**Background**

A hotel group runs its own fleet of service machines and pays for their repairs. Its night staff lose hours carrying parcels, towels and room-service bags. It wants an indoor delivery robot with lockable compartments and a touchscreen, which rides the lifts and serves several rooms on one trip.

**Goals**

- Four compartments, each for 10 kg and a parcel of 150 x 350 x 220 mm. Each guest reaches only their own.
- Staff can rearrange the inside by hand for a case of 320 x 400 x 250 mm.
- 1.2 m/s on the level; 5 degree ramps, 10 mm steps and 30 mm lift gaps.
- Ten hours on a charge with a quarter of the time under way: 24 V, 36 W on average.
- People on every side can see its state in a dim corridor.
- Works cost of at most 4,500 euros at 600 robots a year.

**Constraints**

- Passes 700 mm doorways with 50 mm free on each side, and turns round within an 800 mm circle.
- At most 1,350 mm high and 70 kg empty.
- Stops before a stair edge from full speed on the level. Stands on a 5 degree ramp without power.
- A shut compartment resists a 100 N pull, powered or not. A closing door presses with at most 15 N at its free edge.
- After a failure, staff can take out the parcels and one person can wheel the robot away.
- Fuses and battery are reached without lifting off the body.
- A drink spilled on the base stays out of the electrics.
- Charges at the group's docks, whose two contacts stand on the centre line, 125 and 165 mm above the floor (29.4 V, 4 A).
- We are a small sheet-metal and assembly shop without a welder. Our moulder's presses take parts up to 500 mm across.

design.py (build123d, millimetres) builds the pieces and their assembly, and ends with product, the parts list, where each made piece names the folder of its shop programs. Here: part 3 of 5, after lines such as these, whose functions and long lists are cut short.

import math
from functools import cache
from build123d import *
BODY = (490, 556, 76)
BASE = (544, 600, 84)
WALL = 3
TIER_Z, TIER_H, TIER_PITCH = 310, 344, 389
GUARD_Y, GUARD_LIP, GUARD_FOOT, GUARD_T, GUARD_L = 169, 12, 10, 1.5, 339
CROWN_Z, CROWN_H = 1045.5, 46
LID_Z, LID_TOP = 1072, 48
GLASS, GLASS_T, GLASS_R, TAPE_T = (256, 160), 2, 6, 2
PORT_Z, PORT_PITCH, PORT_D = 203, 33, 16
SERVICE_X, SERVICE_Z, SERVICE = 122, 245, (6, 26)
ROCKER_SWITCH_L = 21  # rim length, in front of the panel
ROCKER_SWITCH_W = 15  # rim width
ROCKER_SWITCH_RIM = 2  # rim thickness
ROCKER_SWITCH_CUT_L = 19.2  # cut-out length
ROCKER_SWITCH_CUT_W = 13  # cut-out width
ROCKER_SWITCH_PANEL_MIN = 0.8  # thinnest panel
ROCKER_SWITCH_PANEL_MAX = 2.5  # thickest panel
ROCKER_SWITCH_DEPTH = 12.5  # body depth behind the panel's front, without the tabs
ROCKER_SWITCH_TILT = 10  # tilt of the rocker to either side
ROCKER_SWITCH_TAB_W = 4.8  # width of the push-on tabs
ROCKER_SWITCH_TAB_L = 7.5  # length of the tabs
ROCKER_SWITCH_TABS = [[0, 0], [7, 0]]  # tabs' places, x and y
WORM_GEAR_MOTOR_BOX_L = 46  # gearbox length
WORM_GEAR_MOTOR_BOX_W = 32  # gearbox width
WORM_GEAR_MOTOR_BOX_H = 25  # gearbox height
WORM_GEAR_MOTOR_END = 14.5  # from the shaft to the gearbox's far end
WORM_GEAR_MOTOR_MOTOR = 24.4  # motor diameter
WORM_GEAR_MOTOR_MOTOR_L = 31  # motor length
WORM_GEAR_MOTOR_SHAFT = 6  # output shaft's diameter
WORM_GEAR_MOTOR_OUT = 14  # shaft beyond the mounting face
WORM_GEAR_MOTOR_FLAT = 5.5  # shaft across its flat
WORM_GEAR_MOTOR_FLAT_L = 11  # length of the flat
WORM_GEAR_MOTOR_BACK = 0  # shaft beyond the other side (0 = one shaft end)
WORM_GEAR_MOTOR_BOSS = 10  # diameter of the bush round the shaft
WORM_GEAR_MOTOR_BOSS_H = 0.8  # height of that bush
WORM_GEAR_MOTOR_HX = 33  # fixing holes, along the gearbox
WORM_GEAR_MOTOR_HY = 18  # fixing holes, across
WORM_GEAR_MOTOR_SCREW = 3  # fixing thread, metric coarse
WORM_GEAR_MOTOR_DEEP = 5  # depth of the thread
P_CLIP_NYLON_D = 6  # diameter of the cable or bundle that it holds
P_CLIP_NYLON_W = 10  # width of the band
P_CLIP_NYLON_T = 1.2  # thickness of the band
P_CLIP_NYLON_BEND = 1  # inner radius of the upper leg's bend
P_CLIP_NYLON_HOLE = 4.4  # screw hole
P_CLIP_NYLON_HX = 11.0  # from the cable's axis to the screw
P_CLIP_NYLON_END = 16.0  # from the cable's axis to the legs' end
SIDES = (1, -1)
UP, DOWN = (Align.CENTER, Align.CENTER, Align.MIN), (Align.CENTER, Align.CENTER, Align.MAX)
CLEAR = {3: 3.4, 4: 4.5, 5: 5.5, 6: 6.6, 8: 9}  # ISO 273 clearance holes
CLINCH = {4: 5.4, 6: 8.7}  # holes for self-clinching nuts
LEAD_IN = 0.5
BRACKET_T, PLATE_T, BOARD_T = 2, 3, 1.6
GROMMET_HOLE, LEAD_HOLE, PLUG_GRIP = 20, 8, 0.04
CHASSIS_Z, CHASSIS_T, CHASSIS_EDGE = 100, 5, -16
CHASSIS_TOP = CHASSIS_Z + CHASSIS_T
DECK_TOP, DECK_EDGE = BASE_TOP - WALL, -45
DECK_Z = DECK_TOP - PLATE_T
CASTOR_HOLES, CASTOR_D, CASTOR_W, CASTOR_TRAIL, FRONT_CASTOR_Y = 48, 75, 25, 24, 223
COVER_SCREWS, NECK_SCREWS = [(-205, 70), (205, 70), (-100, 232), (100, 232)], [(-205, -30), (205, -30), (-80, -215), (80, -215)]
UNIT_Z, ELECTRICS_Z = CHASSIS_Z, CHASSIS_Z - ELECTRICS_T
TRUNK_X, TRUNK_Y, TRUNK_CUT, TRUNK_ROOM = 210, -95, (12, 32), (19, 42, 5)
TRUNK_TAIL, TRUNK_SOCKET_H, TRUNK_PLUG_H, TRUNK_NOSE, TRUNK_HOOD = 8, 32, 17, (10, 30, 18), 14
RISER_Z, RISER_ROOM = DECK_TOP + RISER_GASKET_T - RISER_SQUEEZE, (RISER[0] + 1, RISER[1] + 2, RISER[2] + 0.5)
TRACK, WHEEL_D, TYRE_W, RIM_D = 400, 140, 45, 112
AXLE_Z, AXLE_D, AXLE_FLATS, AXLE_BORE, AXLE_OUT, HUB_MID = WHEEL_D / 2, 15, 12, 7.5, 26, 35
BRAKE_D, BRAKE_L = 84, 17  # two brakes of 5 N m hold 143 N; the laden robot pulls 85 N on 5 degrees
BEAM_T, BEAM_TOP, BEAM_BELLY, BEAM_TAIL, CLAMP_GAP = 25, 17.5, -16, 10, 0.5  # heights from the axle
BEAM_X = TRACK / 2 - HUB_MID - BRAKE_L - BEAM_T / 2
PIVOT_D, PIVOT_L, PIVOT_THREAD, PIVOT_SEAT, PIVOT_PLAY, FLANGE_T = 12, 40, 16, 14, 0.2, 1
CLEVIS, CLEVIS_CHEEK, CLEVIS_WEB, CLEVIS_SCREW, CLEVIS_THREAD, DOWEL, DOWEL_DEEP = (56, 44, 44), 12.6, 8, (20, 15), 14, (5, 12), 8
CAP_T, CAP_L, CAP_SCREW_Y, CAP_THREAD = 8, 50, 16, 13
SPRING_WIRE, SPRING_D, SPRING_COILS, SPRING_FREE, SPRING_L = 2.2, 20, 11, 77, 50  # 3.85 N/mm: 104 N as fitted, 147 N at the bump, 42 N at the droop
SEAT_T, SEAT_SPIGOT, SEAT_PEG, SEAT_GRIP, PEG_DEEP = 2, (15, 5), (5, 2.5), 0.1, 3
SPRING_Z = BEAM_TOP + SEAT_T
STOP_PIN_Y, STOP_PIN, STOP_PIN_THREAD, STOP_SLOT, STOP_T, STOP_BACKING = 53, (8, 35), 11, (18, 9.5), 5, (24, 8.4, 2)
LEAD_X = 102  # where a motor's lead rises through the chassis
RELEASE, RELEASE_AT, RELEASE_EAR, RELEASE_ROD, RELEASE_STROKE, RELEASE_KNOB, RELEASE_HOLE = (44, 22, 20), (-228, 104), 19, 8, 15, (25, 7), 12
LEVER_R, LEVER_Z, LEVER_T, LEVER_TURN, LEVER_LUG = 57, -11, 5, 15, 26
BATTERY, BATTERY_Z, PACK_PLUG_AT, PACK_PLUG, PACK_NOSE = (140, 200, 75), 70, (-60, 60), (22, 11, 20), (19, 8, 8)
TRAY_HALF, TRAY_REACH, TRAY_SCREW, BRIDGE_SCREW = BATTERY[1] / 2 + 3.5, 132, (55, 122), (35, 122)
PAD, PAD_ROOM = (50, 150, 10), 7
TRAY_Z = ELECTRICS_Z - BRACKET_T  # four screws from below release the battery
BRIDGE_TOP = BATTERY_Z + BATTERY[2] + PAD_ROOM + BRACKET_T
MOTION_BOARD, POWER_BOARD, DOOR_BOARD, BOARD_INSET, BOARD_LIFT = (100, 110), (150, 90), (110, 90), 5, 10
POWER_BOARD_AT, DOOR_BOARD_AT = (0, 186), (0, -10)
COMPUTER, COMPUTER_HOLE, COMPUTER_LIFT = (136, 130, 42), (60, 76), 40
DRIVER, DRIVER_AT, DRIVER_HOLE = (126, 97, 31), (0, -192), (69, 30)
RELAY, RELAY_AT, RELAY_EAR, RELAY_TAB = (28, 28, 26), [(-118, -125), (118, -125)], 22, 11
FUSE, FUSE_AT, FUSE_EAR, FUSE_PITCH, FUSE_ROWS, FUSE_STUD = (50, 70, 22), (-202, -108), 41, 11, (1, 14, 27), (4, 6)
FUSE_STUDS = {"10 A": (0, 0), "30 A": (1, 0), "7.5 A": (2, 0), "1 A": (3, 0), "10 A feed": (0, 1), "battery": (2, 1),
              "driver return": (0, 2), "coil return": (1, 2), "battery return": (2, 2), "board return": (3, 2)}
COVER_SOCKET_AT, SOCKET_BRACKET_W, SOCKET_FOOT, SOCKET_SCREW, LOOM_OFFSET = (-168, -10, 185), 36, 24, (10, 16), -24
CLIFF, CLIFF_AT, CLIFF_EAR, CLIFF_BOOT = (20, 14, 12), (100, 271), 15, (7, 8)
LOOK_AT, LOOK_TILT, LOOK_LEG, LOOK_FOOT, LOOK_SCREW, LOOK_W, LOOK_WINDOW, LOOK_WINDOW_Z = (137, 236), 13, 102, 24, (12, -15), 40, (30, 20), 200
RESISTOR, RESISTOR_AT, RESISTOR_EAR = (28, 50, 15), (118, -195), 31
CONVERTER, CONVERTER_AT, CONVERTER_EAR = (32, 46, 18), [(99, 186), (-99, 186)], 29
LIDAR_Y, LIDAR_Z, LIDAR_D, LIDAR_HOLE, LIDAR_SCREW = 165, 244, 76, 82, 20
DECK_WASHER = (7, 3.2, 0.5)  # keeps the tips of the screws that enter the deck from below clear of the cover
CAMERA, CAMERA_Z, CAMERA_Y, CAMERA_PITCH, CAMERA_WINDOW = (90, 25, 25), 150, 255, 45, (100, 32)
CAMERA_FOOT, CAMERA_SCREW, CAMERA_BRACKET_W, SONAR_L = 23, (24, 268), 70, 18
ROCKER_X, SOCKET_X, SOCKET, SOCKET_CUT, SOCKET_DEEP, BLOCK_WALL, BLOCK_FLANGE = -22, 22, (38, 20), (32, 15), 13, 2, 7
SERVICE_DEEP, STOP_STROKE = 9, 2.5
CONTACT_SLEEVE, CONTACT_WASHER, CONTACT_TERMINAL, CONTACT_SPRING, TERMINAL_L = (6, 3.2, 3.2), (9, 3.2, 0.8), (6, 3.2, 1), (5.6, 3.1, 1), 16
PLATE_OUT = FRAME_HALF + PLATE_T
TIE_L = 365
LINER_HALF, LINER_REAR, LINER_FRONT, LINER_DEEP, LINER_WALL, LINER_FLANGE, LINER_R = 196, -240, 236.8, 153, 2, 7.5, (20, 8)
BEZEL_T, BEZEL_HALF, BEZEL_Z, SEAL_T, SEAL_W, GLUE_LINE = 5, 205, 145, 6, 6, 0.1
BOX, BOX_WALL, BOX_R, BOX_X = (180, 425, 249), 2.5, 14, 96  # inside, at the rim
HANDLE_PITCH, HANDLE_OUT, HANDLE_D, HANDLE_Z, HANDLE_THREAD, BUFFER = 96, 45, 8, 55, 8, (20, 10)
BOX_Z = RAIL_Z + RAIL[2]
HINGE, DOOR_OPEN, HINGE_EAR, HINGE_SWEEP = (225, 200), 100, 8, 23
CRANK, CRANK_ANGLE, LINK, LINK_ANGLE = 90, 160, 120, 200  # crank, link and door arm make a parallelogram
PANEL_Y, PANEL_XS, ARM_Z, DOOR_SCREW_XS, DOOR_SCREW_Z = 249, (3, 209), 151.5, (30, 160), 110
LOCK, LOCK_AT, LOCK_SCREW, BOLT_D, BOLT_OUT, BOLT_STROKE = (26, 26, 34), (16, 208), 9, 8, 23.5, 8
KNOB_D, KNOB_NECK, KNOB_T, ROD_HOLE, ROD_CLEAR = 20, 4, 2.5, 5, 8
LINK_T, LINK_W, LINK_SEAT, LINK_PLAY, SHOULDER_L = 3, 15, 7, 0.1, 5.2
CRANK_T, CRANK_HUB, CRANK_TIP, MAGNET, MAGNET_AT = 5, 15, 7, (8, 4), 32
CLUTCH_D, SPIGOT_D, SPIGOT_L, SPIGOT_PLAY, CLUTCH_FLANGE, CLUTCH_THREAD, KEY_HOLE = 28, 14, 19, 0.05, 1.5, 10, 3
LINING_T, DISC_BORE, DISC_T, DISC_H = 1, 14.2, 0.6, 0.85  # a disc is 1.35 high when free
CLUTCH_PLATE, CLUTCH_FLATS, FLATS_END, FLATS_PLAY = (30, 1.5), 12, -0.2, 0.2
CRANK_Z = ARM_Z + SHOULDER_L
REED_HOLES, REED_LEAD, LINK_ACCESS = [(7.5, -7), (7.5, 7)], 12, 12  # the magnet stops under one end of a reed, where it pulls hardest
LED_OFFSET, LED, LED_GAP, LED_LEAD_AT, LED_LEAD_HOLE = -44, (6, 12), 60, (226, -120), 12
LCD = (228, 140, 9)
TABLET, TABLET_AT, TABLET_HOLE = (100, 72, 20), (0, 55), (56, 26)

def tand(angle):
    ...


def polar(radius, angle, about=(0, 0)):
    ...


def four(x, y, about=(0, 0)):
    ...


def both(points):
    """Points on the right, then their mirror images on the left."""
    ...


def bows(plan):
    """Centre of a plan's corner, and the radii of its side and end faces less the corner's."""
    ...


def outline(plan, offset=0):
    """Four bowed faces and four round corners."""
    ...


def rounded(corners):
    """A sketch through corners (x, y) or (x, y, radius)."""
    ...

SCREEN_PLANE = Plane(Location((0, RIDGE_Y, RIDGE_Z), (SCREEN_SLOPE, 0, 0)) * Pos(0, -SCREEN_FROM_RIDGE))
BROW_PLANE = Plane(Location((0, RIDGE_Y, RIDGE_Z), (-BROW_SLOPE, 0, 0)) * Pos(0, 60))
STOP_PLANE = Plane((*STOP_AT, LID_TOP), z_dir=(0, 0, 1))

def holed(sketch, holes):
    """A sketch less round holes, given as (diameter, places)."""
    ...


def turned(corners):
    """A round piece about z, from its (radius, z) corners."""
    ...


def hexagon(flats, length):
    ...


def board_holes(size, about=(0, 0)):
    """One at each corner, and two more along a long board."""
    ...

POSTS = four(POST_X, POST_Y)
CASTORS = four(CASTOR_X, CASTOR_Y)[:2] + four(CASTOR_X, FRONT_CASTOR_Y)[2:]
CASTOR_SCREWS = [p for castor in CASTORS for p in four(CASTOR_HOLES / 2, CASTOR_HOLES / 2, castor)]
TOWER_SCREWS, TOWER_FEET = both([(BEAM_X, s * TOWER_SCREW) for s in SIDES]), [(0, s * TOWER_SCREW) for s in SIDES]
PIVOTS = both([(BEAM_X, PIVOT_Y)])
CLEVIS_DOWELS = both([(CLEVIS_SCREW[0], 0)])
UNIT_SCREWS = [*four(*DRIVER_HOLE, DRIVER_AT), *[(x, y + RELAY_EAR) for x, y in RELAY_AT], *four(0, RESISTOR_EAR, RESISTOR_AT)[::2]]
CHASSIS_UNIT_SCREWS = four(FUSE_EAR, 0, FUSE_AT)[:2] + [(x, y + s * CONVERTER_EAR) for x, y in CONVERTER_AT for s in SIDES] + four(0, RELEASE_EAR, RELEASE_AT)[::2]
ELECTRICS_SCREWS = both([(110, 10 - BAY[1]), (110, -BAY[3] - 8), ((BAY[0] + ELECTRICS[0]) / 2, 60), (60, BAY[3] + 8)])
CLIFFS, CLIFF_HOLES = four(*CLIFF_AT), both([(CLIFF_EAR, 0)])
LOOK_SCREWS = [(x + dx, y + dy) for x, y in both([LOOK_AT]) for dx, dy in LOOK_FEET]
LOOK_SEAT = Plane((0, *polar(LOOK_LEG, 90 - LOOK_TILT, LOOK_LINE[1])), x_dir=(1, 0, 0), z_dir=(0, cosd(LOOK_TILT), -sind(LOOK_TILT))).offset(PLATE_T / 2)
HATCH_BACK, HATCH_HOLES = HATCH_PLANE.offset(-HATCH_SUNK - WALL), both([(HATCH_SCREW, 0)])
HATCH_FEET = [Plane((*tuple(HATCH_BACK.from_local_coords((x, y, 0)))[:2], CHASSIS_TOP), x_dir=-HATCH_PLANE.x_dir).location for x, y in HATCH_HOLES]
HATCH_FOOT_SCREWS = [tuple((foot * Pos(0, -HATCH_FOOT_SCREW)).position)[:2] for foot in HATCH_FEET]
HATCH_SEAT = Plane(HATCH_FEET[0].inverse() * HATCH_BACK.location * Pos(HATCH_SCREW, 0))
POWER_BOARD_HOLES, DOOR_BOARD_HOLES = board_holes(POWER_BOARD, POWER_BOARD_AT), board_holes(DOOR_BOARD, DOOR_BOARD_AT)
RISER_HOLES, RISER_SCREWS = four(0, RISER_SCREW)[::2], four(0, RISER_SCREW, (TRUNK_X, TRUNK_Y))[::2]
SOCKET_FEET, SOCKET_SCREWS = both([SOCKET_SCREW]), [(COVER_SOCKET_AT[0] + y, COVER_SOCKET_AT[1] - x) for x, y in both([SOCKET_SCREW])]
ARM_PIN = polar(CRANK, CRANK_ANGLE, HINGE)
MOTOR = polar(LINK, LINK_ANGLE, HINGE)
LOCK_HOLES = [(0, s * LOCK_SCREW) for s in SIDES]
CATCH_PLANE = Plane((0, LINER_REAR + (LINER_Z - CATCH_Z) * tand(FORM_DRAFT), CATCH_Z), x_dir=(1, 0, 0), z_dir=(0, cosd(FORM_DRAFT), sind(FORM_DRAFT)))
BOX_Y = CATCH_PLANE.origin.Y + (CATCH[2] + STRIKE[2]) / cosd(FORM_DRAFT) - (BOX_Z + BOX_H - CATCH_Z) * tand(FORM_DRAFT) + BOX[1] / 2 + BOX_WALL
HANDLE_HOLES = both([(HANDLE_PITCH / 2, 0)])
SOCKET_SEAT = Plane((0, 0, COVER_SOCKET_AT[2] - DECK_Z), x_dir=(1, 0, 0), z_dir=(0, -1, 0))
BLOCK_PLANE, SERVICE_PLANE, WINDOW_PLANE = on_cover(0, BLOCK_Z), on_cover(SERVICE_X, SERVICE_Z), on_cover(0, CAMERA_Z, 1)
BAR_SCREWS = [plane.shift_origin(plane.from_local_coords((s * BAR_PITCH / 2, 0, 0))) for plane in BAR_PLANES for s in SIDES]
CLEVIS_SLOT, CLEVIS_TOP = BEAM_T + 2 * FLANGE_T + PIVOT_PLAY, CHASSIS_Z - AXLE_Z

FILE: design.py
@cache
def make_ring_terminal():
    outside, _, t = CONTACT_TERMINAL
    with BuildPart() as terminal:
        add(make_ring(*CONTACT_TERMINAL))
        with Locations((TERMINAL_L, 0)):
            Box(TERMINAL_L - outside / 3, 4, t, align=(Align.MAX, Align.CENTER, Align.MIN))
        with Locations(Location((TERMINAL_L, 0, 2.3), (0, 90, 0))):  # crimp barrel
            Cylinder(2.2, 8, align=DOWN)
    return terminal.part


@cache
def make_handle():
    x, top = HANDLE_PITCH / 2, HANDLE_OUT - HANDLE_D / 2
    with BuildPart() as handle:
        with BuildLine(Plane.XZ) as path:
            FilletPolyline((x, 0), (x, top), (-x, top), (-x, 0), radius=14)
        with BuildSketch():
            with Locations((x, 0)):
                Circle(HANDLE_D / 2)
        sweep(path=path.line)
        with Locations(*HANDLE_HOLES):
            Cylinder(4 / 2, HANDLE_THREAD, align=UP, mode=Mode.SUBTRACT)
    return handle.part


@cache
def make_nut(d, flats, height):
    with BuildPart() as nut:
        add(hexagon(flats, height))
        Hole(d / 2)
    return nut.part


@cache
def make_clinch_nut(d):
    body, height = {4: (7.9, 2), 6: (11, 4)}[d]
    return turned([(d / 2, -0.9), (CLINCH[d] / 2, -0.9), (CLINCH[d] / 2, 0), (body / 2, 0), (body / 2, height), (d / 2, height)])


@cache
def make_ring(outside, bore, height):
    return turned([(bore / 2, 0), (outside / 2, 0), (outside / 2, height), (bore / 2, height)])


@cache
def make_disc_spring():
    """As it is fitted: its outer edge on z = 0."""
    return turned([(CLUTCH_D / 2, 0), (CLUTCH_D / 2, DISC_T), (DISC_BORE / 2, DISC_H), (DISC_BORE / 2, DISC_H - DISC_T)])


@cache
def make_tie_rod():
    return turned([(0, 0), (2.4, 0), (3, -0.6), (3, 0.6 - TIE_L), (2.4, -TIE_L), (0, -TIE_L)])


STANDOFF = {3: (5.5, 5), 4: (7, 8), 6: (10, 18)}  # across flats, length of thread


@cache
def make_standoff(d, length):
    flats, thread = STANDOFF[d]
    with BuildPart() as standoff:
        add(hexagon(flats, length))
        with Locations((0, 0, length)):
            Cylinder(d / 2, thread, align=DOWN, mode=Mode.SUBTRACT)
        Cylinder(d / 2, thread, align=UP, mode=Mode.SUBTRACT)
    return standoff.part


@cache
def make_bush(bore, seat, length, flange):
    low = FLANGE_T - length
    return turned([(bore / 2, low), (seat / 2 - 0.3, low), (seat / 2, low + 0.5), (seat / 2, 0), (flange / 2, 0), (flange / 2, FLANGE_T), (bore / 2 + 0.3, FLANGE_T), (bore / 2, FLANGE_T - 0.3)])


@cache
def make_grommet(hole, t):
    """A snap bushing with four barbed fingers."""
    r = hole / 2
    with BuildPart() as bushing:
        add(turned([(r - 1.2, 1.5, 0.8), (r + 2, 1.5, 0.5), (r + 2, 0), (r - 0.1, 0), (r - 0.1, -t), (r + 0.4, -t - 0.1), (r - 0.4, -t - 3), (r - 1.2, -t - 3)]))
        with PolarLocations(r, 4):
            Box(4, 2, t + 3, align=DOWN, mode=Mode.SUBTRACT)
    return bushing.part


@cache
def make_magnet():
    return make_ring(MAGNET[0], 0, MAGNET[1])


# ================================================================ Bought: hub motor, along z; its brake lies between z = 7 and the axle's shoulder
HUB_ZS, HUB_BEARINGS, STACK, TEETH, POLES = (13, 57), (9, 46), (97, 30), 18, 20
STACK_MID, STATOR_WEB, TOOTH_W, COIL_RS, COIL_GAP = 33, (48, 20), 7.5, (29.5, 45), 0.3
AIR_GAP, POLE_T = 0.5, 2.5
ROTOR_R = STACK[0] / 2 + AIR_GAP + POLE_T


@cache
def make_hub_axle():
    r, end = AXLE_D / 2, -BRAKE_L - AXLE_OUT
    with BuildPart() as axle:
        add(turned([(AXLE_BORE / 2, end), (r - LEAD_IN, end), (r, end + LEAD_IN), (r, HUB_BEARINGS[1] + 9), (0, HUB_BEARINGS[1] + 9), (0, 22), (AXLE_BORE / 2, 22)]))
        with Locations(*[(s * (AXLE_FLATS + AXLE_D) / 2, 0, -BRAKE_L) for s in SIDES]):
            Box(AXLE_D, AXLE_D, AXLE_OUT, align=DOWN, mode=Mode.SUBTRACT)
    return axle.part


@cache
def make_hub_brake():
    r = BRAKE_D / 2
    with BuildPart() as brake:
        add(turned([(AXLE_D / 2, -BRAKE_L), (12, -BRAKE_L), (12, 1 - BRAKE_L), (r, 1 - BRAKE_L, 1), (r, 5.5), (24, 5.5), (24, 3), (r - 4, 3), (r - 4, -1), (AXLE_D / 2, -1)]))
        with BuildSketch(Plane.XY.offset(LEVER_Z)):  # a lug each side of the lever, for a left or a right Bowden cable
            with Locations(*[(-LEVER_R - 5, s * LEVER_LUG) for s in SIDES]):
                Rectangle(LEVER_R / 2 + 5, LEVER_T, align=(Align.MIN, Align.CENTER))
        extrude(amount=LEVER_T, both=True)
        with Locations(Location((-LEVER_R, 0, LEVER_Z), (90, 0, 0))):
            Hole(1.25, r)
        with BuildSketch(Plane.XY.offset(LEVER_Z)):  # the lever's groove
            Circle(r + 0.2)
            Circle(r - 3, mode=Mode.SUBTRACT)
        extrude(amount=LEVER_T / 2 + 0.1, both=True, mode=Mode.SUBTRACT)
    return brake.part


@cache
def make_hub_brake_lever():
    """A ring on ball ramps: turned either way, it lifts the armature against its springs."""
    with BuildPart() as lever:
        with BuildSketch(Plane.XY.offset(LEVER_Z)):
            Circle(BRAKE_D / 2)
            with Locations((-LEVER_R / 2, 0)):
                SlotCenterToCenter(LEVER_R, 8)
            Circle(BRAKE_D / 2 - 2.95, mode=Mode.SUBTRACT)
        extrude(amount=LEVER_T / 2, both=True)
    return lever.part


@cache
def make_hub_brake_disc():
    r, face = BRAKE_D / 2 - 6, HUB_BEARINGS[0] - 2
    return turned([(12, -0.85), (r, -0.85), (r, 2.85), (20, 2.85), (20, face), (12, face)])


@cache
def make_hub_stator():
    with BuildPart() as stator:
        with BuildSketch(Plane.XY.offset(STACK_MID)):
            Circle(STACK[0] / 2)
            Circle(STACK[0] / 2 - 2.5, mode=Mode.SUBTRACT)
            with PolarLocations(STACK[0] / 2, TEETH, 180 / TEETH):
                Rectangle(8, 2.5, mode=Mode.SUBTRACT)
            with PolarLocations(37, TEETH):
                Rectangle(20, TOOTH_W)
            Circle(29)
            Circle(STATOR_WEB[0] / 2, mode=Mode.SUBTRACT)
        extrude(amount=STACK[1] / 2, both=True)
        with BuildSketch(Plane.XY.offset(HUB_MID)):  # the web lies between the bearings
            Circle(STATOR_WEB[0] / 2)
            Circle(AXLE_D / 2, mode=Mode.SUBTRACT)
            with PolarLocations(17, 6):
                Circle(5, mode=Mode.SUBTRACT)
        extrude(amount=STATOR_WEB[1] / 2, both=True)
    return stator.part


@cache
def make_hub_coil():
    """Wound on the tooth along x; it fills half of the slot on each side."""
    with BuildPart() as coil:
        for r in COIL_RS:
            with BuildSketch(Plane.YZ.offset(r)):
                RectangleRounded(2 * r * tand(180 / TEETH) - COIL_GAP, STACK[1] + 6, 3)
        loft()
        Box(STACK[0], TOOTH_W, STACK[1], mode=Mode.SUBTRACT)
    return coil.part


@cache
def make_hub_winding():
    with BuildPart() as winding:
        with Locations((0, 0, STACK_MID)):
            with PolarLocations(0, TEETH):
                add(make_hub_coil())
        with Locations((0, 0, STACK_MID + STACK[1] / 2 + 2)):  # star point
            Cylinder(33, 1.5, align=UP)
            Cylinder(30, 1.5, align=UP, mode=Mode.SUBTRACT)
    return winding.part


@cache
def make_hub_encoder():
    r, z = STATOR_WEB[0] / 2 - 1, HUB_MID - STATOR_WEB[1] / 2
    return turned([(AXLE_D / 2, z - 4), (r, z - 4), (r, z - 2.4), (10, z - 2.4), (10, z), (AXLE_D / 2, z)])

@cache
def make_hub_rotor():
    (low, high), r, seat = HUB_ZS, RIM_D / 2, HUB_BEARINGS[1]
    return turned([(ROTOR_R, low), (r, low), (r, high), (24, high), (20, high + 2.5), (0, high + 2.5), (0, high - 0.5), (14, high - 0.5), (14, seat + 9), (16, seat + 9), (16, seat), (20, seat), (22, high - 4), (ROTOR_R, high - 4, 2)])


@cache
def make_hub_magnets():
    with BuildPart() as magnets:
        with Locations((0, 0, STACK_MID)):
            Cylinder(ROTOR_R, STACK[1])
            Cylinder(ROTOR_R - POLE_T, STACK[1], mode=Mode.SUBTRACT)
            with PolarLocations(ROTOR_R - POLE_T, POLES):
                Box(4, 1.5, STACK[1], mode=Mode.SUBTRACT)
    return magnets.part


@cache
def make_hub_end_plate():
    low, r, seat = HUB_ZS[0], RIM_D / 2, HUB_BEARINGS[0]
    with BuildPart() as plate:
        add(turned([(9, seat - 2), (22, seat - 2), (26, low - 3), (r, low - 3), (r, low), (20, low), (20, seat + 9), (16, seat + 9), (16, seat), (14, seat), (14, seat - 0.5), (9, seat - 0.5)]))
        with Locations((0, 0, low - 3)):
            with PolarLocations(r - 4, 6):  # its six screws
                Cylinder(2.8, 1.6, align=DOWN)
    return plate.part


@cache
def make_hub_bearing(inner):  # 6002-2RS
    a, b = (AXLE_D / 2, 10.2) if inner else (10.3, 16)
    return turned([(a, 0), (b, 0), (b, 9), (a, 9)])


@cache
def make_tyre():
    r, half = WHEEL_D / 2, TYRE_W / 2
    grooves = [c for z in (-8, 8) for c in ((r, z - 1.5), (r - 2, z - 1), (r - 2, z + 1), (r, z + 1.5))]
    return turned([(c[0], c[1] + HUB_MID, *c[2:]) for c in [(RIM_D / 2, -half), (r, -half, 7), *grooves, (r, half, 7), (RIM_D / 2, half)]])


# ================================================================ Bought: brake release; its rod leaves along the z of RELEASE_FACE
RELEASE_FACE = Plane((-RELEASE[0] / 2, 0, RELEASE[2] / 2), z_dir=(-1, 0, 0))
ROD_OUT, ROD_IN, KNOB_STUD = 2, RELEASE[0] - 4, 8
KNOB_OUT = BASE[0] / 2 + RELEASE_AT[0] - RELEASE[0] / 2  # the knob stays over the skirt


@cache
def make_release_body():
    with BuildPart() as body:
        add(make_unit(RELEASE, (16, 2 * RELEASE_EAR + 14), ((0, -RELEASE_EAR), (0, RELEASE_EAR))))
        with Locations(RELEASE_FACE):
            Cylinder(RELEASE_ROD / 2 + 0.05, ROD_IN, align=DOWN, mode=Mode.SUBTRACT)
            Hole(1, RELEASE[0])
    return body.part


@cache
def make_release_rod():
    r, floor = RELEASE_ROD / 2, ROD_OUT - KNOB_STUD - 2
    return turned([(0, -ROD_IN), (r, -ROD_IN), (r, ROD_OUT), (5 / 2, ROD_OUT), (5 / 2, floor), (0, floor)])


@cache
def make_release_knob():
    r, (d, t), tip = RELEASE_ROD / 2, RELEASE_KNOB, ROD_OUT - KNOB_STUD
    return turned([(0, tip), (2, tip), (5 / 2, tip + LEAD_IN), (5 / 2, ROD_OUT), (r, ROD_OUT), (r, KNOB_OUT - t), (d / 2, KNOB_OUT - t + 2, 1.5), (d / 2, KNOB_OUT, 2.5), (0, KNOB_OUT)])


# ================================================================ Bought: castor, its wheel trailing at -x
CASTOR_AXLE = (-CASTOR_TRAIL, 0, CASTOR_D / 2 - CHASSIS_Z)


@cache
def make_castor_plate():
    with BuildPart() as plate:
        with BuildSketch():
            add(holed(RectangleRounded(60, 60, 5, mode=Mode.PRIVATE), [(6.2, four(CASTOR_HOLES / 2, CASTOR_HOLES / 2))]))
        extrude(amount=-2)
        add(turned([(0, -1), (14.4, -1), (14.4, -2), (18.4, -5.9), (4, -5.9), (4, -12.1), (5.8, -12.1), (3.6, -14), (0, -14)]))  # ball race and king pin
    return plate.part


@cache
def make_castor_fork():
    x, _, z = CASTOR_AXLE
    with BuildPart() as fork:
        with BuildSketch(Plane.YZ):
            add(rounded([(-16, z - 12), (-16, -10, 5), (16, -10, 5), (16, z - 12), (14, z - 12), (14, -12, 3), (-14, -12, 3), (-14, z - 12)]))
        extrude(amount=CASTOR_D, both=True)
        with BuildSketch(Plane.XZ):
            add(rounded([(20, -10), (-20, -10), (x - 9, z - 8, 7), (x + 4, z - 8, 7), (20, -18)]))
        extrude(amount=CASTOR_D, both=True, mode=Mode.INTERSECT)
        add(turned([(0, -10), (20, -10), (18.4, -6), (0, -6)]))
        Hole(4.1, 20)
        with BuildSketch(Plane.XZ):  # axle bolt and nut
            with Locations((x, z)):
                RegularPolygon(5, 6, major_radius=False)
        extrude(amount=18.5, both=True)
        with Locations(Location(CASTOR_AXLE, (90, 0, 0))):
            Cylinder(7, 28, mode=Mode.SUBTRACT)
            Cylinder(3, 32)
    return fork.part


@cache
def make_castor_wheel():
    r, half = CASTOR_D / 2, CASTOR_W / 2
    side = [(3.05, 13.8), (7, 13.8), (7, 5), (r - 7, 5), (r - 6, half), (r, half, 4)]
    return turned(side + [(c[0], -c[1], *c[2:]) for c in side[::-1]])


# ================================================================ Bought: electrics and sensors
@cache
def make_unit(size, flange=None, holes=(), d=4, fins=0, t=3):
    """A cased unit standing on z = 0, with a flange t thick for screws of size d and cooling fins along y."""
    with BuildPart() as unit:
        with BuildSketch():
            RectangleRounded(*size[:2], 3)
        extrude(amount=size[2])
        chamfer(unit.edges().group_by(Axis.Z)[-1], 1)
        if fins:
            with Locations((0, 0, size[2])):
                with GridLocations(size[0] / (fins + 1), 0, fins, 1):
                    Box(size[0] / (fins + 1) / 2, size[1], size[2] / 5, align=DOWN, mode=Mode.SUBTRACT)
        if flange:
            with BuildSketch():
                add(holed(RectangleRounded(*flange, 3, mode=Mode.PRIVATE), [(CLEAR[d], holes)]))
            extrude(amount=t)
    return unit.part


def eared(size, ear, fins=0):
    return make_unit(size, (size[0] - 4, 2 * ear + 12), ((0, -ear), (0, ear)), fins=fins)


PACK_SOCKET = Plane((-BATTERY[0] / 2, *PACK_PLUG_AT), x_dir=(0, 1, 0), z_dir=(-1, 0, 0))


@cache
def make_battery():
    """Its XT90 socket is sunk in its side, so that nothing stands out as it passes the plate."""
    with BuildPart() as pack:
        add(make_unit(BATTERY))
        with Locations(PACK_SOCKET):
            Box(*PACK_NOSE, align=DOWN, mode=Mode.SUBTRACT)
    return pack.part


HOOD = (TRUNK_CUT[0] + 4, TRUNK_CUT[1] + 6, TRUNK_HOOD)


@cache
def make_plug(grip, nose):
    with BuildPart() as plug:
        add(make_unit(grip))
        Box(nose[0] + PLUG_GRIP, *nose[1:], align=DOWN)
        chamfer(plug.edges().group_by(Axis.Z)[0], 1)
    return plug.part


@cache
def make_trunk_connector(male):
    """A half of the blind-mate connector, or the cover's socket; it snaps into a plate whose face is z = 0."""
    (width, length), end = TRUNK_CUT, TRUNK_CUT[0] / 2 - 0.15
    with BuildPart() as half:
        Box(width + 4, length + 6, 2, align=UP)
        Box(width + 2, length + 2, TRUNK_PLUG_H if male else TRUNK_SOCKET_H, align=UP)
        Box(2 * end, length - 0.3, TRUNK_TAIL, align=DOWN)
        with BuildSketch(Plane.XZ):  # two sprung barbs
            for s in SIDES:
                add(rounded([(s * end, -PLATE_T), (s * (end + 0.65), -PLATE_T - 0.3), (s * end, -TRUNK_TAIL)]))
        extrude(amount=4, both=True)
        if male:
            with Locations((0, 0, TRUNK_PLUG_H)):
                Box(TRUNK_NOSE[0] - 0.6, TRUNK_NOSE[1] - 0.6, TRUNK_NOSE[2], align=UP)
            chamfer(half.edges().group_by(Axis.Z)[-1], 2)
        else:
            with Locations((0, 0, TRUNK_SOCKET_H)):
                Box(*TRUNK_NOSE, align=DOWN, mode=Mode.SUBTRACT)
    return half.part


@cache
def make_lock():
    with BuildPart() as lock:
        add(make_unit(LOCK))
        Hole(BOLT_D / 2 + 0.05)
        with Locations(*LOCK_HOLES):
            Cylinder(3 / 2, 5, align=UP, mode=Mode.SUBTRACT)
    return lock.part


@cache
def make_lock_bolt():
    r, top, under = BOLT_D / 2, LOCK[2], LOCK[2] + KNOB_NECK
    return turned([(0, -BOLT_OUT), (r - 1, -BOLT_OUT), (r, 2 - BOLT_OUT), (r, top), (r + 1, top), (r + 1, under), (KNOB_D / 2, under), (KNOB_D / 2, under + KNOB_T, 1), (0, under + KNOB_T)])


@cache
def make_cliff_sensor():
    with BuildPart() as sensor:
        add(make_unit(CLIFF, (2 * CLIFF_EAR + 10, CLIFF[1]), tuple(CLIFF_HOLES), d=3))
        Cylinder(CLIFF_BOOT[0] / 2, CLIFF_BOOT[1], align=DOWN)  # a moulded boot guards its leads through the plate
    return sensor.part


def fuse_stud(way, row):
    return (FUSE_PITCH * (1.5 - way), FUSE_ROWS[row], FUSE[2])


@cache
def make_fuse_block():
    with BuildPart() as block:
        add(eared(FUSE, FUSE_EAR))
        with Locations((0, -FUSE[1] / 4, FUSE[2])):  # four ATO blade fuses
            with GridLocations(FUSE_PITCH, 0, 4, 1):
                Box(5, 19, 8, align=UP)
        for middle, row, ways in ((2, 1, 3), (1.5, 2, 4)):  # the feed bar and the negative bus
            with Locations(fuse_stud(middle, row)):
                Box(ways * FUSE_PITCH - 3, 8, 1.5, align=UP)
        with Locations(*[fuse_stud(*stud) for stud in FUSE_STUDS.values()]):
            Cylinder(FUSE_STUD[0] / 2, FUSE_STUD[1], align=UP)
    return block.part


@cache
def make_driver():
    with BuildPart() as driver:
        add(make_unit(DRIVER, (2 * DRIVER_HOLE[0] + 12, DRIVER[1]), tuple(four(*DRIVER_HOLE)), fins=11))
        with Locations(*[(x, DRIVER[1] / 2 - 8, DRIVER[2] - 7) for x in (-42, 0, 42)]):  # plug-in terminals
            Box(36, 12, 15, align=UP)
    return driver.part


@cache
def make_computer():
    with BuildPart() as computer:
        add(make_unit(COMPUTER, (COMPUTER[0], 2 * COMPUTER_HOLE[1] + 14), tuple(four(*COMPUTER_HOLE)), fins=13))
        with Locations(*[(x, s * COMPUTER[1] / 2, 18) for x in (-36, -12, 12, 36) for s in SIDES]):  # Ethernet, USB and supply sockets
            Box(16, 4, 13)
    return computer.part


@cache
def make_relay():
    with BuildPart() as relay:
        add(make_unit(RELAY))
        with BuildSketch():
            with Locations((0, RELAY_EAR - 8)):
                RectangleRounded(16, 28, 3)
            with Locations((0, RELAY_EAR)):
                Circle(CLEAR[4] / 2, mode=Mode.SUBTRACT)
        extrude(amount=3)
        for tab, places in (((9.5, 1.2), four(8, 8)[:2]), ((6.3, 0.8), four(8, 8)[2:])):  # the contact's tabs and the coil's
            with Locations(*[(x, y, RELAY[2]) for x, y in places]):
                Box(*tab, RELAY_TAB, align=UP)
    return relay.part


@cache
def make_lidar_base():
    with BuildPart() as base:
        add(turned([(0, 0), (LIDAR_D / 2, 0), (LIDAR_D / 2, 20, 2), (8, 20), (8, 26), (0, 26)]))
        with Locations(*four(LIDAR_SCREW, LIDAR_SCREW)):
            Cylinder(3 / 2, 6, align=UP, mode=Mode.SUBTRACT)
    return base.part


@cache
def make_lidar_rotor():
    with BuildPart() as rotor:
        add(turned([(0, 26.1), (8.05, 26.1), (8.05, 20.3), (LIDAR_D / 2 - 2, 20.3), (LIDAR_D / 2 - 4, 41, 4), (0, 41)]))
        with Locations(*[Location((s * 11, LIDAR_D / 2, 32), (90, 0, 0)) for s in SIDES]):  # laser and receiver
            Cylinder(5, 20, mode=Mode.SUBTRACT)
    return rotor.part


@cache
def make_depth_camera():
    with BuildPart() as camera:
        with BuildSketch():
            SlotOverall(*CAMERA[:2])
        extrude(amount=CAMERA[2])
        with GridLocations(CAMERA_PITCH, 0, 2, 1):
            Cylinder(3 / 2, 5, align=UP, mode=Mode.SUBTRACT)
        with Locations(*[(x, 0, CAMERA[2]) for x in (-32, -17, 4, 32)]):
            Hole(4.5, 1)
    return camera.part


@cache
def make_sonar():
    r = PORT_D / 2 - 0.1
    with BuildPart() as sonar:
        add(turned([(0, -SONAR_L), (r - 1.5, -SONAR_L), (r, -14), (r, 0), (6.5, 0), (6.5, -1.5), (0, -1.5)]))
        with BuildSketch(Plane.XZ):  # two sprung barbs
            for s in SIDES:
                add(rounded([(s * (r - 1), -WALL - 0.1), (s * r, -WALL - 0.1), (s * (r + 0.5), -WALL - 0.4), (s * (r - 1), -12)]))
        extrude(amount=1.5, both=True)
    return sonar.part


@cache
def make_sonar_ring():
    return turned([(6.5, 0), (10.5, 0), (10.5, 0.6), (8, 1.6), (6.5, 1.2)])


@cache
def make_stop_body():
    with BuildPart() as body:
        add(turned([(0, -23), (7, -23), (7, -10), (8, -10), (8, 0), (10, 0), (10, 2), (4, 2), (4, 8), (0, 8)]))
        with Locations(*[(x, y, -23) for x, y in four(3.5, 3)]):
            Box(2.8, 0.5, 5, align=DOWN)
    return body.part


@cache
def make_stop_head():
    return turned([(4.05, 4.5), (12.5, 4.5), (12.5, 11, 4), (0, 13), (0, 8 + STOP_STROKE), (4.05, 8 + STOP_STROKE)])


@cache
def make_charge_socket():
    """XT60, in a frame that snaps into a wall of 2 mm."""
    rim, cut, deep, mouth = SOCKET, SOCKET_CUT, SOCKET_DEEP, (18, 7)
    with BuildPart() as unit:
        with BuildSketch():
            RectangleRounded(*rim, 1.5)
        extrude(amount=2)
        Box(cut[0] - 0.3, cut[1] - 0.3, deep, align=DOWN)
        end = cut[0] / 2 - 0.2
        with BuildSketch(Plane.XZ):
            for s in SIDES:
                add(rounded([(s * end, -BLOCK_WALL), (s * (end + 0.7), -BLOCK_WALL - 0.3), (s * end, -8)]))
        extrude(amount=3, both=True)
        with Locations((0, 0, 2)):
            Box(*mouth, 6, align=DOWN, mode=Mode.SUBTRACT)
        with Locations(*[(s * 4, 0, -deep) for s in SIDES]):
            Box(0.8, 4.8, 7, align=DOWN)
    return unit.part


@cache
def make_service_port():
    with BuildPart() as port:
        with BuildSketch():
            RectangleRounded(SERVICE[0] + 1.5, SERVICE[1] + 1.5, 3)
        extrude(amount=1)
        with BuildSketch():
            RectangleRounded(SERVICE[0] - 0.2, SERVICE[1] - 0.2, 2.5)
        extrude(amount=-SERVICE_DEEP)
        side = SERVICE[0] / 2 - 0.1
        with BuildSketch(Plane.XZ):  # two sprung barbs
            for s in SIDES:
                add(rounded([(s * (side - 1), -WALL - 0.1), (s * side, -WALL - 0.1), (s * (side + 0.5), -WALL - 0.4), (s * (side - 1), -SERVICE_DEEP)]))
        extrude(amount=3, both=True)
        with BuildSketch(Plane.XY.offset(1)):  # USB-C
            SlotOverall(8.4, 2.6, rotation=90)
        extrude(amount=-6, mode=Mode.SUBTRACT)
    return port.part


@cache
def make_reed_switch():
    with BuildPart() as reed:
        Box(7, 23, 6, align=UP)
        with Locations((4, 0)):
            Box(15, 23, 3, align=UP)
        with Locations(*REED_HOLES):
            Hole(CLEAR[3] / 2)
    return reed.part


@cache
def make_led_strip():
    with BuildPart() as strip:
        with BuildSketch():
            add(outline(BODY, LED_OFFSET))
            add(outline(BODY, LED_OFFSET - LED[0]), mode=Mode.SUBTRACT)
            with Locations((TRUNK_X, TRUNK_Y)):  # its two ends
                Rectangle(LED_GAP, LED_GAP, mode=Mode.SUBTRACT)
        extrude(amount=-LED[1], dir=(0, 0, 1))
    return strip.part


@cache
def make_screen_glass():
    with BuildPart() as glass:
        with BuildSketch():
            RectangleRounded(*GLASS, GLASS_R)
        extrude(amount=-GLASS_T)
    return glass.part


@cache
def make_display():
    with BuildPart() as display:
        Box(*LCD, align=DOWN)
    return display.part


@cache
def make_fan():
    with BuildPart() as fan:
        with BuildSketch():
            add(holed(RectangleRounded(40, 40, 3, mode=Mode.PRIVATE), [(38, [(0, 0)]), (3.5, four(16, 16))]))
            Rectangle(39, 2)
        extrude(amount=10)
        Cylinder(10, 10, align=UP)
        with PolarLocations(13, 7, 20):
            with Locations(Location((0, 0, 6), (40, 0, 0))):
                Box(9, 8, 0.8)
    return fan.part


@cache
def make_fisheye():
    return turned([(0, -24), (7, -24), (7, -10), (8, -10), (8, 0), (12, 0), (12, 3), (9, 7.5, 6), (0, 9)])


@cache
def make_speaker():
    return turned([(0, -18), (11, -18), (11, -10), (18, -2), (20, -2), (20, 0), (17, 0), (6, -6), (0, -4)])


@cache
def make_aerial():
    with BuildPart() as aerial:
        Box(14, 80, 1, align=DOWN)
    return aerial.part


@cache
def make_screen_computer():
    return make_unit(TABLET, (2 * TABLET_HOLE[0] + 10, TABLET[1]), tuple(four(*TABLET_HOLE)), d=3, fins=11)


# ================================================================ Bought: catalogue units
def make_rocker_switch_housing():
    with BuildPart() as housing:
        with Locations((0, 0, ROCKER_SWITCH_RIM / 2)):
            Box(ROCKER_SWITCH_L, ROCKER_SWITCH_W, ROCKER_SWITCH_RIM)
        fillet(housing.edges().filter_by(Axis.Z), 1)
        chamfer(housing.faces().sort_by(Axis.Z)[-1].edges(), 0.5)
        with Locations((0, 0, -ROCKER_SWITCH_DEPTH / 2)):
            Box(ROCKER_SWITCH_CUT_L - 0.3, ROCKER_SWITCH_CUT_W - 0.3, ROCKER_SWITCH_DEPTH)
        with BuildSketch(Plane.XZ):  # snap wedges at both ends; their slopes take every panel thickness
            end = ROCKER_SWITCH_CUT_L / 2 - 0.2
            Polygon((end, -ROCKER_SWITCH_PANEL_MIN), (end + 0.75, -ROCKER_SWITCH_PANEL_MAX - 0.4), (end, -ROCKER_SWITCH_DEPTH * 0.65), align=None)
            mirror(about=Plane.YZ)
        extrude(amount=ROCKER_SWITCH_CUT_W * 0.22, both=True)
        with Locations((0, 0, -2.5 - ROCKER_SWITCH_L / 10)):  # well for the rocker
            Box(ROCKER_SWITCH_CUT_L - 2.3, ROCKER_SWITCH_CUT_W - 1.7, ROCKER_SWITCH_L, align=(Align.CENTER, Align.CENTER, Align.MIN), mode=Mode.SUBTRACT)
        with Locations(Location((0, 0, ROCKER_SWITCH_RIM / 2), (90, 0, 0))):
            Cylinder(0.65, ROCKER_SWITCH_CUT_W - 0.8, mode=Mode.SUBTRACT)  # the rocker's pivots snap in here
        with Locations(*[(x, y, -ROCKER_SWITCH_DEPTH - ROCKER_SWITCH_TAB_L / 2) for x, y in ROCKER_SWITCH_TABS]):
            Box(0.8, ROCKER_SWITCH_TAB_W, ROCKER_SWITCH_TAB_L)
        with Locations(*[Location((x, y, -ROCKER_SWITCH_DEPTH - ROCKER_SWITCH_TAB_L * 0.6), (0, 90, 0)) for x, y in ROCKER_SWITCH_TABS]):
            Cylinder(ROCKER_SWITCH_TAB_W / 7, 2, mode=Mode.SUBTRACT)
    return housing.part


def make_rocker_switch_rocker():
    r, slope = ROCKER_SWITCH_CUT_L / 2 - 1.3, math.tan(math.radians(ROCKER_SWITCH_TILT))
    top = ROCKER_SWITCH_RIM / 2 + 0.3  # height of the V's bottom above the pivot
    with BuildPart() as level:
        with BuildSketch(Plane.XZ):
            Circle(r)
            Polygon((0, top), (r, top + r * slope), (r, -2), (-r, -2), (-r, top + r * slope), align=None, mode=Mode.INTERSECT)
        extrude(amount=ROCKER_SWITCH_CUT_W / 2 - 1, both=True)
        with Locations(Location((0, 0, 0), (90, 0, 0))):
            Cylinder(0.6, ROCKER_SWITCH_CUT_W - 0.9)
        with BuildSketch(Plane(Location((0.55 * r, 0, top + 0.55 * r * slope), (0, -ROCKER_SWITCH_TILT, 0)))):
            Rectangle(r * 0.4, 0.6)  # I: on
        extrude(amount=-0.2, mode=Mode.SUBTRACT)
        with BuildSketch(Plane(Location((-0.55 * r, 0, top + 0.55 * r * slope), (0, ROCKER_SWITCH_TILT, 0)))):
            Circle(r * 0.2)  # O: off
            Circle(r * 0.2 - 0.5, mode=Mode.SUBTRACT)
        extrude(amount=-0.2, mode=Mode.SUBTRACT)
    with BuildPart() as rocker:
        with Locations(Location((0, 0, ROCKER_SWITCH_RIM / 2), (0, -ROCKER_SWITCH_TILT, 0))):
            add(level.part)
    return rocker.part


def make_worm_gear_motor_gearbox():
    mid = WORM_GEAR_MOTOR_END - WORM_GEAR_MOTOR_BOX_L / 2
    with BuildPart() as gearbox:
        with Locations((mid, 0, -WORM_GEAR_MOTOR_BOX_H / 2)):
            Box(WORM_GEAR_MOTOR_BOX_L, WORM_GEAR_MOTOR_BOX_W, WORM_GEAR_MOTOR_BOX_H)
        fillet(gearbox.edges().filter_by(Axis.Z), 3)
        with BuildSketch(Plane.XY.offset(-2)):
            with Locations((mid, 0)):
                RectangleRounded(WORM_GEAR_MOTOR_BOX_L, WORM_GEAR_MOTOR_BOX_W, 3)
                RectangleRounded(WORM_GEAR_MOTOR_BOX_L - 0.8, WORM_GEAR_MOTOR_BOX_W - 0.8, 2.6, mode=Mode.SUBTRACT)
        extrude(amount=-0.4, mode=Mode.SUBTRACT)  # the joint under the cover plate
        with Locations((0, 0, WORM_GEAR_MOTOR_BOSS_H / 2)):
            Cylinder(WORM_GEAR_MOTOR_BOSS / 2, WORM_GEAR_MOTOR_BOSS_H)
        with Locations((0, 0, -WORM_GEAR_MOTOR_BOX_H / 2)):
            Cylinder(WORM_GEAR_MOTOR_SHAFT / 2 + 0.05, 2 * WORM_GEAR_MOTOR_BOX_H, mode=Mode.SUBTRACT)
        with Locations(*[(mid + x * WORM_GEAR_MOTOR_HX / 2, y * WORM_GEAR_MOTOR_HY / 2, -WORM_GEAR_MOTOR_DEEP / 2) for x in (-1, 1) for y in (-1, 1)]):
            Cylinder(WORM_GEAR_MOTOR_SCREW / 2, WORM_GEAR_MOTOR_DEEP, mode=Mode.SUBTRACT)
    return gearbox.part


def make_worm_gear_motor_motor():
    back = WORM_GEAR_MOTOR_END - WORM_GEAR_MOTOR_BOX_L - WORM_GEAR_MOTOR_MOTOR_L
    with BuildPart() as motor:
        with Locations(Location((back + WORM_GEAR_MOTOR_MOTOR_L / 2, 0, -WORM_GEAR_MOTOR_BOX_H / 2), (0, 90, 0))):
            Cylinder(WORM_GEAR_MOTOR_MOTOR / 2, WORM_GEAR_MOTOR_MOTOR_L)
        fillet(motor.faces().sort_by(Axis.X)[0].edges(), 1.5)
        with Locations(Location((back - 1.2, 0, -WORM_GEAR_MOTOR_BOX_H / 2), (0, 90, 0))):
            Cylinder(WORM_GEAR_MOTOR_MOTOR * 0.2, 2.4)  # the rear bearing
    return motor.part


def make_worm_gear_motor_tags():
    back = WORM_GEAR_MOTOR_END - WORM_GEAR_MOTOR_BOX_L - WORM_GEAR_MOTOR_MOTOR_L
    with BuildPart() as tags:
        with Locations((back - 4, WORM_GEAR_MOTOR_MOTOR * 0.33, -WORM_GEAR_MOTOR_BOX_H / 2), (back - 4, -WORM_GEAR_MOTOR_MOTOR * 0.33, -WORM_GEAR_MOTOR_BOX_H / 2)):
            Box(8, 0.5, 2.8)
            Cylinder(0.6, 3, rotation=(90, 0, 0), mode=Mode.SUBTRACT)
    return tags.part


def make_worm_gear_motor_shaft():
    with BuildPart() as shaft:
        with Locations((0, 0, (WORM_GEAR_MOTOR_OUT - WORM_GEAR_MOTOR_BOX_H - WORM_GEAR_MOTOR_BACK) / 2)):
            Cylinder(WORM_GEAR_MOTOR_SHAFT / 2, WORM_GEAR_MOTOR_OUT + WORM_GEAR_MOTOR_BOX_H + WORM_GEAR_MOTOR_BACK)
        chamfer(shaft.edges().filter_by(GeomType.CIRCLE), 0.4)
        with Locations((WORM_GEAR_MOTOR_FLAT, 0, WORM_GEAR_MOTOR_OUT - WORM_GEAR_MOTOR_FLAT_L / 2)):
            Box(WORM_GEAR_MOTOR_SHAFT, WORM_GEAR_MOTOR_SHAFT, WORM_GEAR_MOTOR_FLAT_L, mode=Mode.SUBTRACT)
        if WORM_GEAR_MOTOR_BACK:
            with Locations((WORM_GEAR_MOTOR_FLAT, 0, WORM_GEAR_MOTOR_FLAT_L / 2 - WORM_GEAR_MOTOR_BOX_H - WORM_GEAR_MOTOR_BACK)):
                Box(WORM_GEAR_MOTOR_SHAFT, WORM_GEAR_MOTOR_SHAFT, WORM_GEAR_MOTOR_FLAT_L, mode=Mode.SUBTRACT)
    return shaft.part


def make_p_clip_nylon_band():
    r, b = P_CLIP_NYLON_D / 2 + P_CLIP_NYLON_T / 2, P_CLIP_NYLON_BEND + P_CLIP_NYLON_T / 2  # to the middle of the band: the loop, the upper leg's bend
    zl, zu = r + P_CLIP_NYLON_T / 2, 1.5 * P_CLIP_NYLON_T + 0.2
    fall = math.asin((zl - zu - b) / (r + b))
    xb = (r + b) * math.cos(fall)
    deg = math.degrees(fall)
    with BuildPart() as band:
        with BuildLine(Plane.XZ) as path:
            Line((P_CLIP_NYLON_END, P_CLIP_NYLON_T / 2), (0, P_CLIP_NYLON_T / 2))
            CenterArc((0, zl), r, -90, -270 - deg)
            CenterArc((xb, zu + b), b, 180 - deg, 90 + deg)
            Line((xb, zu), (P_CLIP_NYLON_END, zu))
        with BuildSketch(Plane(origin=(P_CLIP_NYLON_END, 0, P_CLIP_NYLON_T / 2), x_dir=(0, 1, 0), z_dir=(-1, 0, 0))):
            Rectangle(P_CLIP_NYLON_W, P_CLIP_NYLON_T)
        sweep(path=path.line)
        with Locations((P_CLIP_NYLON_HX, 0)):
            Cylinder(P_CLIP_NYLON_HOLE / 2, 10, mode=Mode.SUBTRACT)
        fillet(band.edges().filter_by(Axis.Z).group_by(Axis.X)[-1], 0.4 * P_CLIP_NYLON_W)  # the legs' rounded ends
    return band.part


# ================================================================ Where each copy lies
FLIP, OVER = Rot(180, 0, 0), Rot(0, 180, 0)


def above(points, z):
    return [Pos(x, y, z) for x, y in points]


def below(points, z):
    return [Pos(x, y, z) * FLIP for x, y in points]


def each(outer, inner):
    return [a * b for a in outer for b in inner]


def facing(origin, normal):
    return Plane(origin, z_dir=normal).location


def handed(point, angle, z, side):
    """A place of the right door's drive, or its image on the left."""
    return Pos(side * point[0], point[1], z) * Rot(0, 0, angle if side > 0 else 180 - angle)


TIERS = [Pos(0, 0, TIER_Z + TIER_H / 2 + k * TIER_PITCH) for k in range(2)]
OUTWARD = [Rot(0, 0, 90 - 90 * s) for s in SIDES]
ROCKERS = above(both([(BEAM_X, 0)]), AXLE_Z)
CLEVISES = [at * turn for at, turn in zip(above(PIVOTS, AXLE_Z), OUTWARD)]
LOOKS = above(both([LOOK_AT]), CHASSIS_TOP)
CLIFF_SENSORS = below(CLIFFS, CHASSIS_Z) + each(LOOKS, [LOOK_SEAT.location])
RELEASE_PULL = Pos(*RELEASE_AT, CHASSIS_TOP) * RELEASE_FACE.location
SOCKET_BRACKET = Pos(*COVER_SOCKET_AT[:2], DECK_Z) * Rot(0, 0, -90)
COVER_SOCKET = SOCKET_BRACKET * SOCKET_SEAT.location
HUBS = [at * turn * Pos(BEAM_T / 2 + BRAKE_L, 0, 0) * Rot(0, 90, 0) for at, turn in zip(ROCKERS, OUTWARD)]
STOP_PINS = each(ROCKERS, [Pos(0, STOP_PIN_Y, BEAM_TOP)])
SWIVELS = [Pos(x, y, CHASSIS_Z) * Rot(0, 0, 90) for x, y in CASTORS]
LID = Pos(0, 0, LID_Z)
SCREEN, BROW, STOP, BLOCK_AT = LID * SCREEN_PLANE.location, LID * BROW_PLANE.location, LID * STOP_PLANE.location, BLOCK_PLANE.location
GEARMOTORS = each(TIERS, [Pos(s * MOTOR[0], MOTOR[1], PLATE_OUT) * Rot(0, 0, 90) * FLIP for s in SIDES])
CRANKS = each(TIERS, [handed(MOTOR, CRANK_ANGLE, CRANK_Z, s) for s in SIDES])
LINK_Z = ARM_Z + LINK_PLAY + FLANGE_T
LINKS = each(TIERS, [handed(polar(LINK / 2, LINK_ANGLE, ARM_PIN), LINK_ANGLE, LINK_Z, s) for s in SIDES])
CATCHES = each(TIERS, [CATCH_PLANE.location * Pos(s * BOX_X, 0) for s in SIDES])
HINGES = each(TIERS, above(both([HINGE]), 0))
CROWN = Pos(0, 0, CROWN_Z)
CLIP_T = 2 * P_CLIP_NYLON_T + 0.2
BOARD_Z = {"power": UNIT_Z + BOARD_LIFT, "motion": BRIDGE_TOP + BOARD_LIFT, "door": PLATE_OUT + BOARD_LIFT}
COMPUTER_Z = BRIDGE_TOP + COMPUTER_LIFT
MOUTH = Plane((0, LINER_FRONT + GLUE_LINE, 0), x_dir=(-1, 0, 0), z_dir=(0, 1, 0)).location
CAMERA_AT = Plane((0, CAMERA_Y, CAMERA_Z), x_dir=(1, 0, 0), z_dir=(0, 1, 0)).location
BOXES = each(TIERS, above(both([(BOX_X, BOX_Y)]), BOX_Z))
LOCKS = each(TIERS, above(both([LOCK_AT]), PLATE_OUT))
DISC_Z = -LINING_T - CLUTCH_PLATE[1]
TRUNK_SOCKETS = [Pos(TRUNK_X, TRUNK_Y, RISER_Z + PLATE_T), *each(TIERS, [Pos(TRUNK_X, TRUNK_Y, PLATE_OUT)])]
FLANK_R = bows(BODY)[2] + BODY[2] - WALL  # of a side shell's inner face
GUARD_AT = Pos(BODY[0] / 2 - WALL - FLANK_R, 0) * Rot(0, 0, math.degrees(math.asin(GUARD_Y / FLANK_R))) * Pos(FLANK_R, 0)


def behind_bars(*stack):
    """The places of the contact screws, behind a stack of rings; every other one takes a lead."""
    return [plane.location * OVER * Pos(0, 0, sum(ring[2] for ring in stack)) for plane in BAR_SCREWS]


AT = {
    "Chassis plate": [Pos(0, 0, CHASSIS_Z)],

    "Castor nut": above(CASTOR_SCREWS, CHASSIS_TOP),
    "Castor plate": SWIVELS,
    "Castor fork": SWIVELS,
    "Castor wheel": each(SWIVELS, [Location(CASTOR_AXLE, (90, 0, 0))]),
    "Castor screw": below(CASTOR_SCREWS, CHASSIS_Z - 2),
    "Pillar": above(POSTS, CHASSIS_TOP),
    "Pillar screw": below(POSTS, CHASSIS_Z),
    "Rocker": ROCKERS,
    "Pivot bush": each(CLEVISES, [Rot(0, 90 * s, 0) * Pos(0, 0, BEAM_T / 2) for s in SIDES]),
    "Axle cap": each(ROCKERS, [Pos(0, 0, -AXLE_FLATS / 2 - CAP_T)]),
    "Cap screw": each(ROCKERS, below([(0, -CAP_SCREW_Y), (0, CAP_SCREW_Y)], -AXLE_FLATS / 2 - CAP_T)),
    "Spring seat": each(ROCKERS, [Pos(0, 0, BEAM_TOP), Pos(0, 0, SPRING_Z + SPRING_L + SEAT_T) * FLIP]),
    "Wheel spring": each(ROCKERS, [Pos(0, 0, SPRING_Z)]),
    "Spring tower": above(both([(BEAM_X, 0)]), CHASSIS_TOP),
    "Tower screw": above(TOWER_SCREWS, CHASSIS_TOP + PLATE_T),
    "Clevis": CLEVISES,
    "Clevis dowel": each(CLEVISES, above(CLEVIS_DOWELS, CLEVIS_TOP - DOWEL_DEEP)),
    "Clevis screw": each(CLEVISES, above(four(*CLEVIS_SCREW), CLEVIS_TOP + CHASSIS_T)),
    "Pivot pin": each(CLEVISES, [Rot(0, 90, 0) * Pos(0, 0, -CLEVIS_SLOT / 2)]),
    "Stop pin": STOP_PINS,
    "Bump washer": STOP_PINS,
    "Droop washer": each(STOP_PINS, [Pos(0, 0, STOP_PIN[1] - STOP_BACKING[2] - STOP_T)]),
    "Backing washer": each(STOP_PINS, [Pos(0, 0, STOP_PIN[1] - STOP_BACKING[2])]),
    "Grommet": above(both([(LEAD_X, 0)]), CHASSIS_TOP),
    **{f"Hub {part}": HUBS for part in ("axle", "stator", "winding", "encoder", "rotor", "magnets", "end plate", "tyre", "brake", "brake disc", "brake lever")},
    **{f"Hub bearing {ring}": each(HUBS, [Pos(0, 0, z) for z in HUB_BEARINGS]) for ring in ("inner", "outer")},
    "Brake release": [Pos(*RELEASE_AT, CHASSIS_TOP)],
    "Release rod": [RELEASE_PULL],
    "Release knob": [RELEASE_PULL],
    "Electrics plate": [Pos(0, 0, ELECTRICS_Z)],
    "Electrics screw": below(ELECTRICS_SCREWS, ELECTRICS_Z),
    "Battery tray": [Pos(0, 0, TRAY_Z)],
    "Tray screw": below(four(*TRAY_SCREW), TRAY_Z),
    "Battery": [Pos(0, 0, BATTERY_Z)],
    "Battery plug": [Pos(0, 0, BATTERY_Z) * PACK_SOCKET.location],
    "Battery pad": [Pos(0, 0, BRIDGE_TOP - BRACKET_T - PAD[2])],
    "Battery bridge": [Pos(0, 0, UNIT_Z)],
    "Bridge screw": above(four(*BRIDGE_SCREW), UNIT_Z + BRACKET_T),
    "Wheel driver": above([DRIVER_AT], UNIT_Z),
    "Relay": above(RELAY_AT, UNIT_Z),
    "Fuse block": [Pos(*FUSE_AT, CHASSIS_TOP) * Rot(0, 0, -90)],
    "Brake resistor": above([RESISTOR_AT], UNIT_Z),
    "Converter 12 V": above(CONVERTER_AT[:1], CHASSIS_TOP),
    "Converter 5 V": above(CONVERTER_AT[1:], CHASSIS_TOP),
    "Unit screw": above(UNIT_SCREWS, UNIT_Z + 3) + above(CHASSIS_UNIT_SCREWS, CHASSIS_TOP + 3),
    "Cliff sensor": CLIFF_SENSORS,
    "Cliff sensor screw": each(CLIFF_SENSORS, above(CLIFF_HOLES, 3)),
    "Cliff bracket": LOOKS,
    "Cliff bracket screw": above(LOOK_SCREWS, CHASSIS_TOP + PLATE_T),
    "Hatch bracket": HATCH_FEET,
    "Hatch nut": each(HATCH_FEET, [HATCH_SEAT.offset(-BRACKET_T).location * FLIP]),
    "Hatch bracket screw": above(HATCH_FOOT_SCREWS, CHASSIS_TOP + BRACKET_T),
    "Hatch": [HATCH_BACK.location],
    "Hatch screw": each([HATCH_BACK.location], above(HATCH_HOLES, WALL)),
    "Power board": above([POWER_BOARD_AT], BOARD_Z["power"]),
    "Motion board": [Pos(0, 0, BOARD_Z["motion"])],
    "Base board standoff": above(POWER_BOARD_HOLES, UNIT_Z) + above(board_holes(MOTION_BOARD), BRIDGE_TOP),
    "Power standoff screw": below(POWER_BOARD_HOLES, ELECTRICS_Z),
    "Motion standoff screw": below(board_holes(MOTION_BOARD), BRIDGE_TOP - BRACKET_T),
    "Base board screw": above(POWER_BOARD_HOLES, BOARD_Z["power"] + BOARD_T) + above(board_holes(MOTION_BOARD), BOARD_Z["motion"] + BOARD_T),
    "Computer standoff": above(four(*COMPUTER_HOLE), BRIDGE_TOP),
    "Computer standoff screw": below(four(*COMPUTER_HOLE), BRIDGE_TOP - BRACKET_T),
    "Navigation computer": [Pos(0, 0, COMPUTER_Z)],
    "Computer screw": above(four(*COMPUTER_HOLE), COMPUTER_Z + 3),
    "Camera bracket": [Pos(0, CAMERA_Y, CHASSIS_TOP)],
    "Camera bracket screw": above(both([CAMERA_SCREW]), CHASSIS_TOP + BRACKET_T),
    "Depth camera": [CAMERA_AT],
    "Camera screw": each([CAMERA_AT], below(both([(CAMERA_PITCH / 2, 0)]), -BRACKET_T)),
    "Deck": [Pos(0, 0, DECK_Z)],
    "Deck nut": below(COVER_SCREWS + NECK_SCREWS, DECK_Z),
    "Riser gasket": [Pos(TRUNK_X, TRUNK_Y, DECK_TOP)],
    "Trunk riser": [Pos(TRUNK_X, TRUNK_Y, RISER_Z)],
    "Riser screw": above(RISER_SCREWS, RISER_Z + PLATE_T),
    "Socket bracket": [SOCKET_BRACKET],
    "Socket bracket washer": below(SOCKET_SCREWS, DECK_Z - PLATE_T),
    "Socket bracket screw": below(SOCKET_SCREWS, DECK_Z - PLATE_T - DECK_WASHER[2]),
    "Cover socket": [COVER_SOCKET],
    "Cover plug": [COVER_SOCKET * Pos(0, 0, TRUNK_SOCKET_H)],
    "Trunk socket": TRUNK_SOCKETS,
    "Trunk plug": each(TIERS, below([(TRUNK_X, TRUNK_Y)], -PLATE_OUT)),
    "Head plug": [TRUNK_SOCKETS[-1] * Pos(0, 0, TRUNK_SOCKET_H)],
    "Lidar bracket": [Pos(0, LIDAR_Y, DECK_Z - BRACKET_T) * Rot(0, 0, 90)],
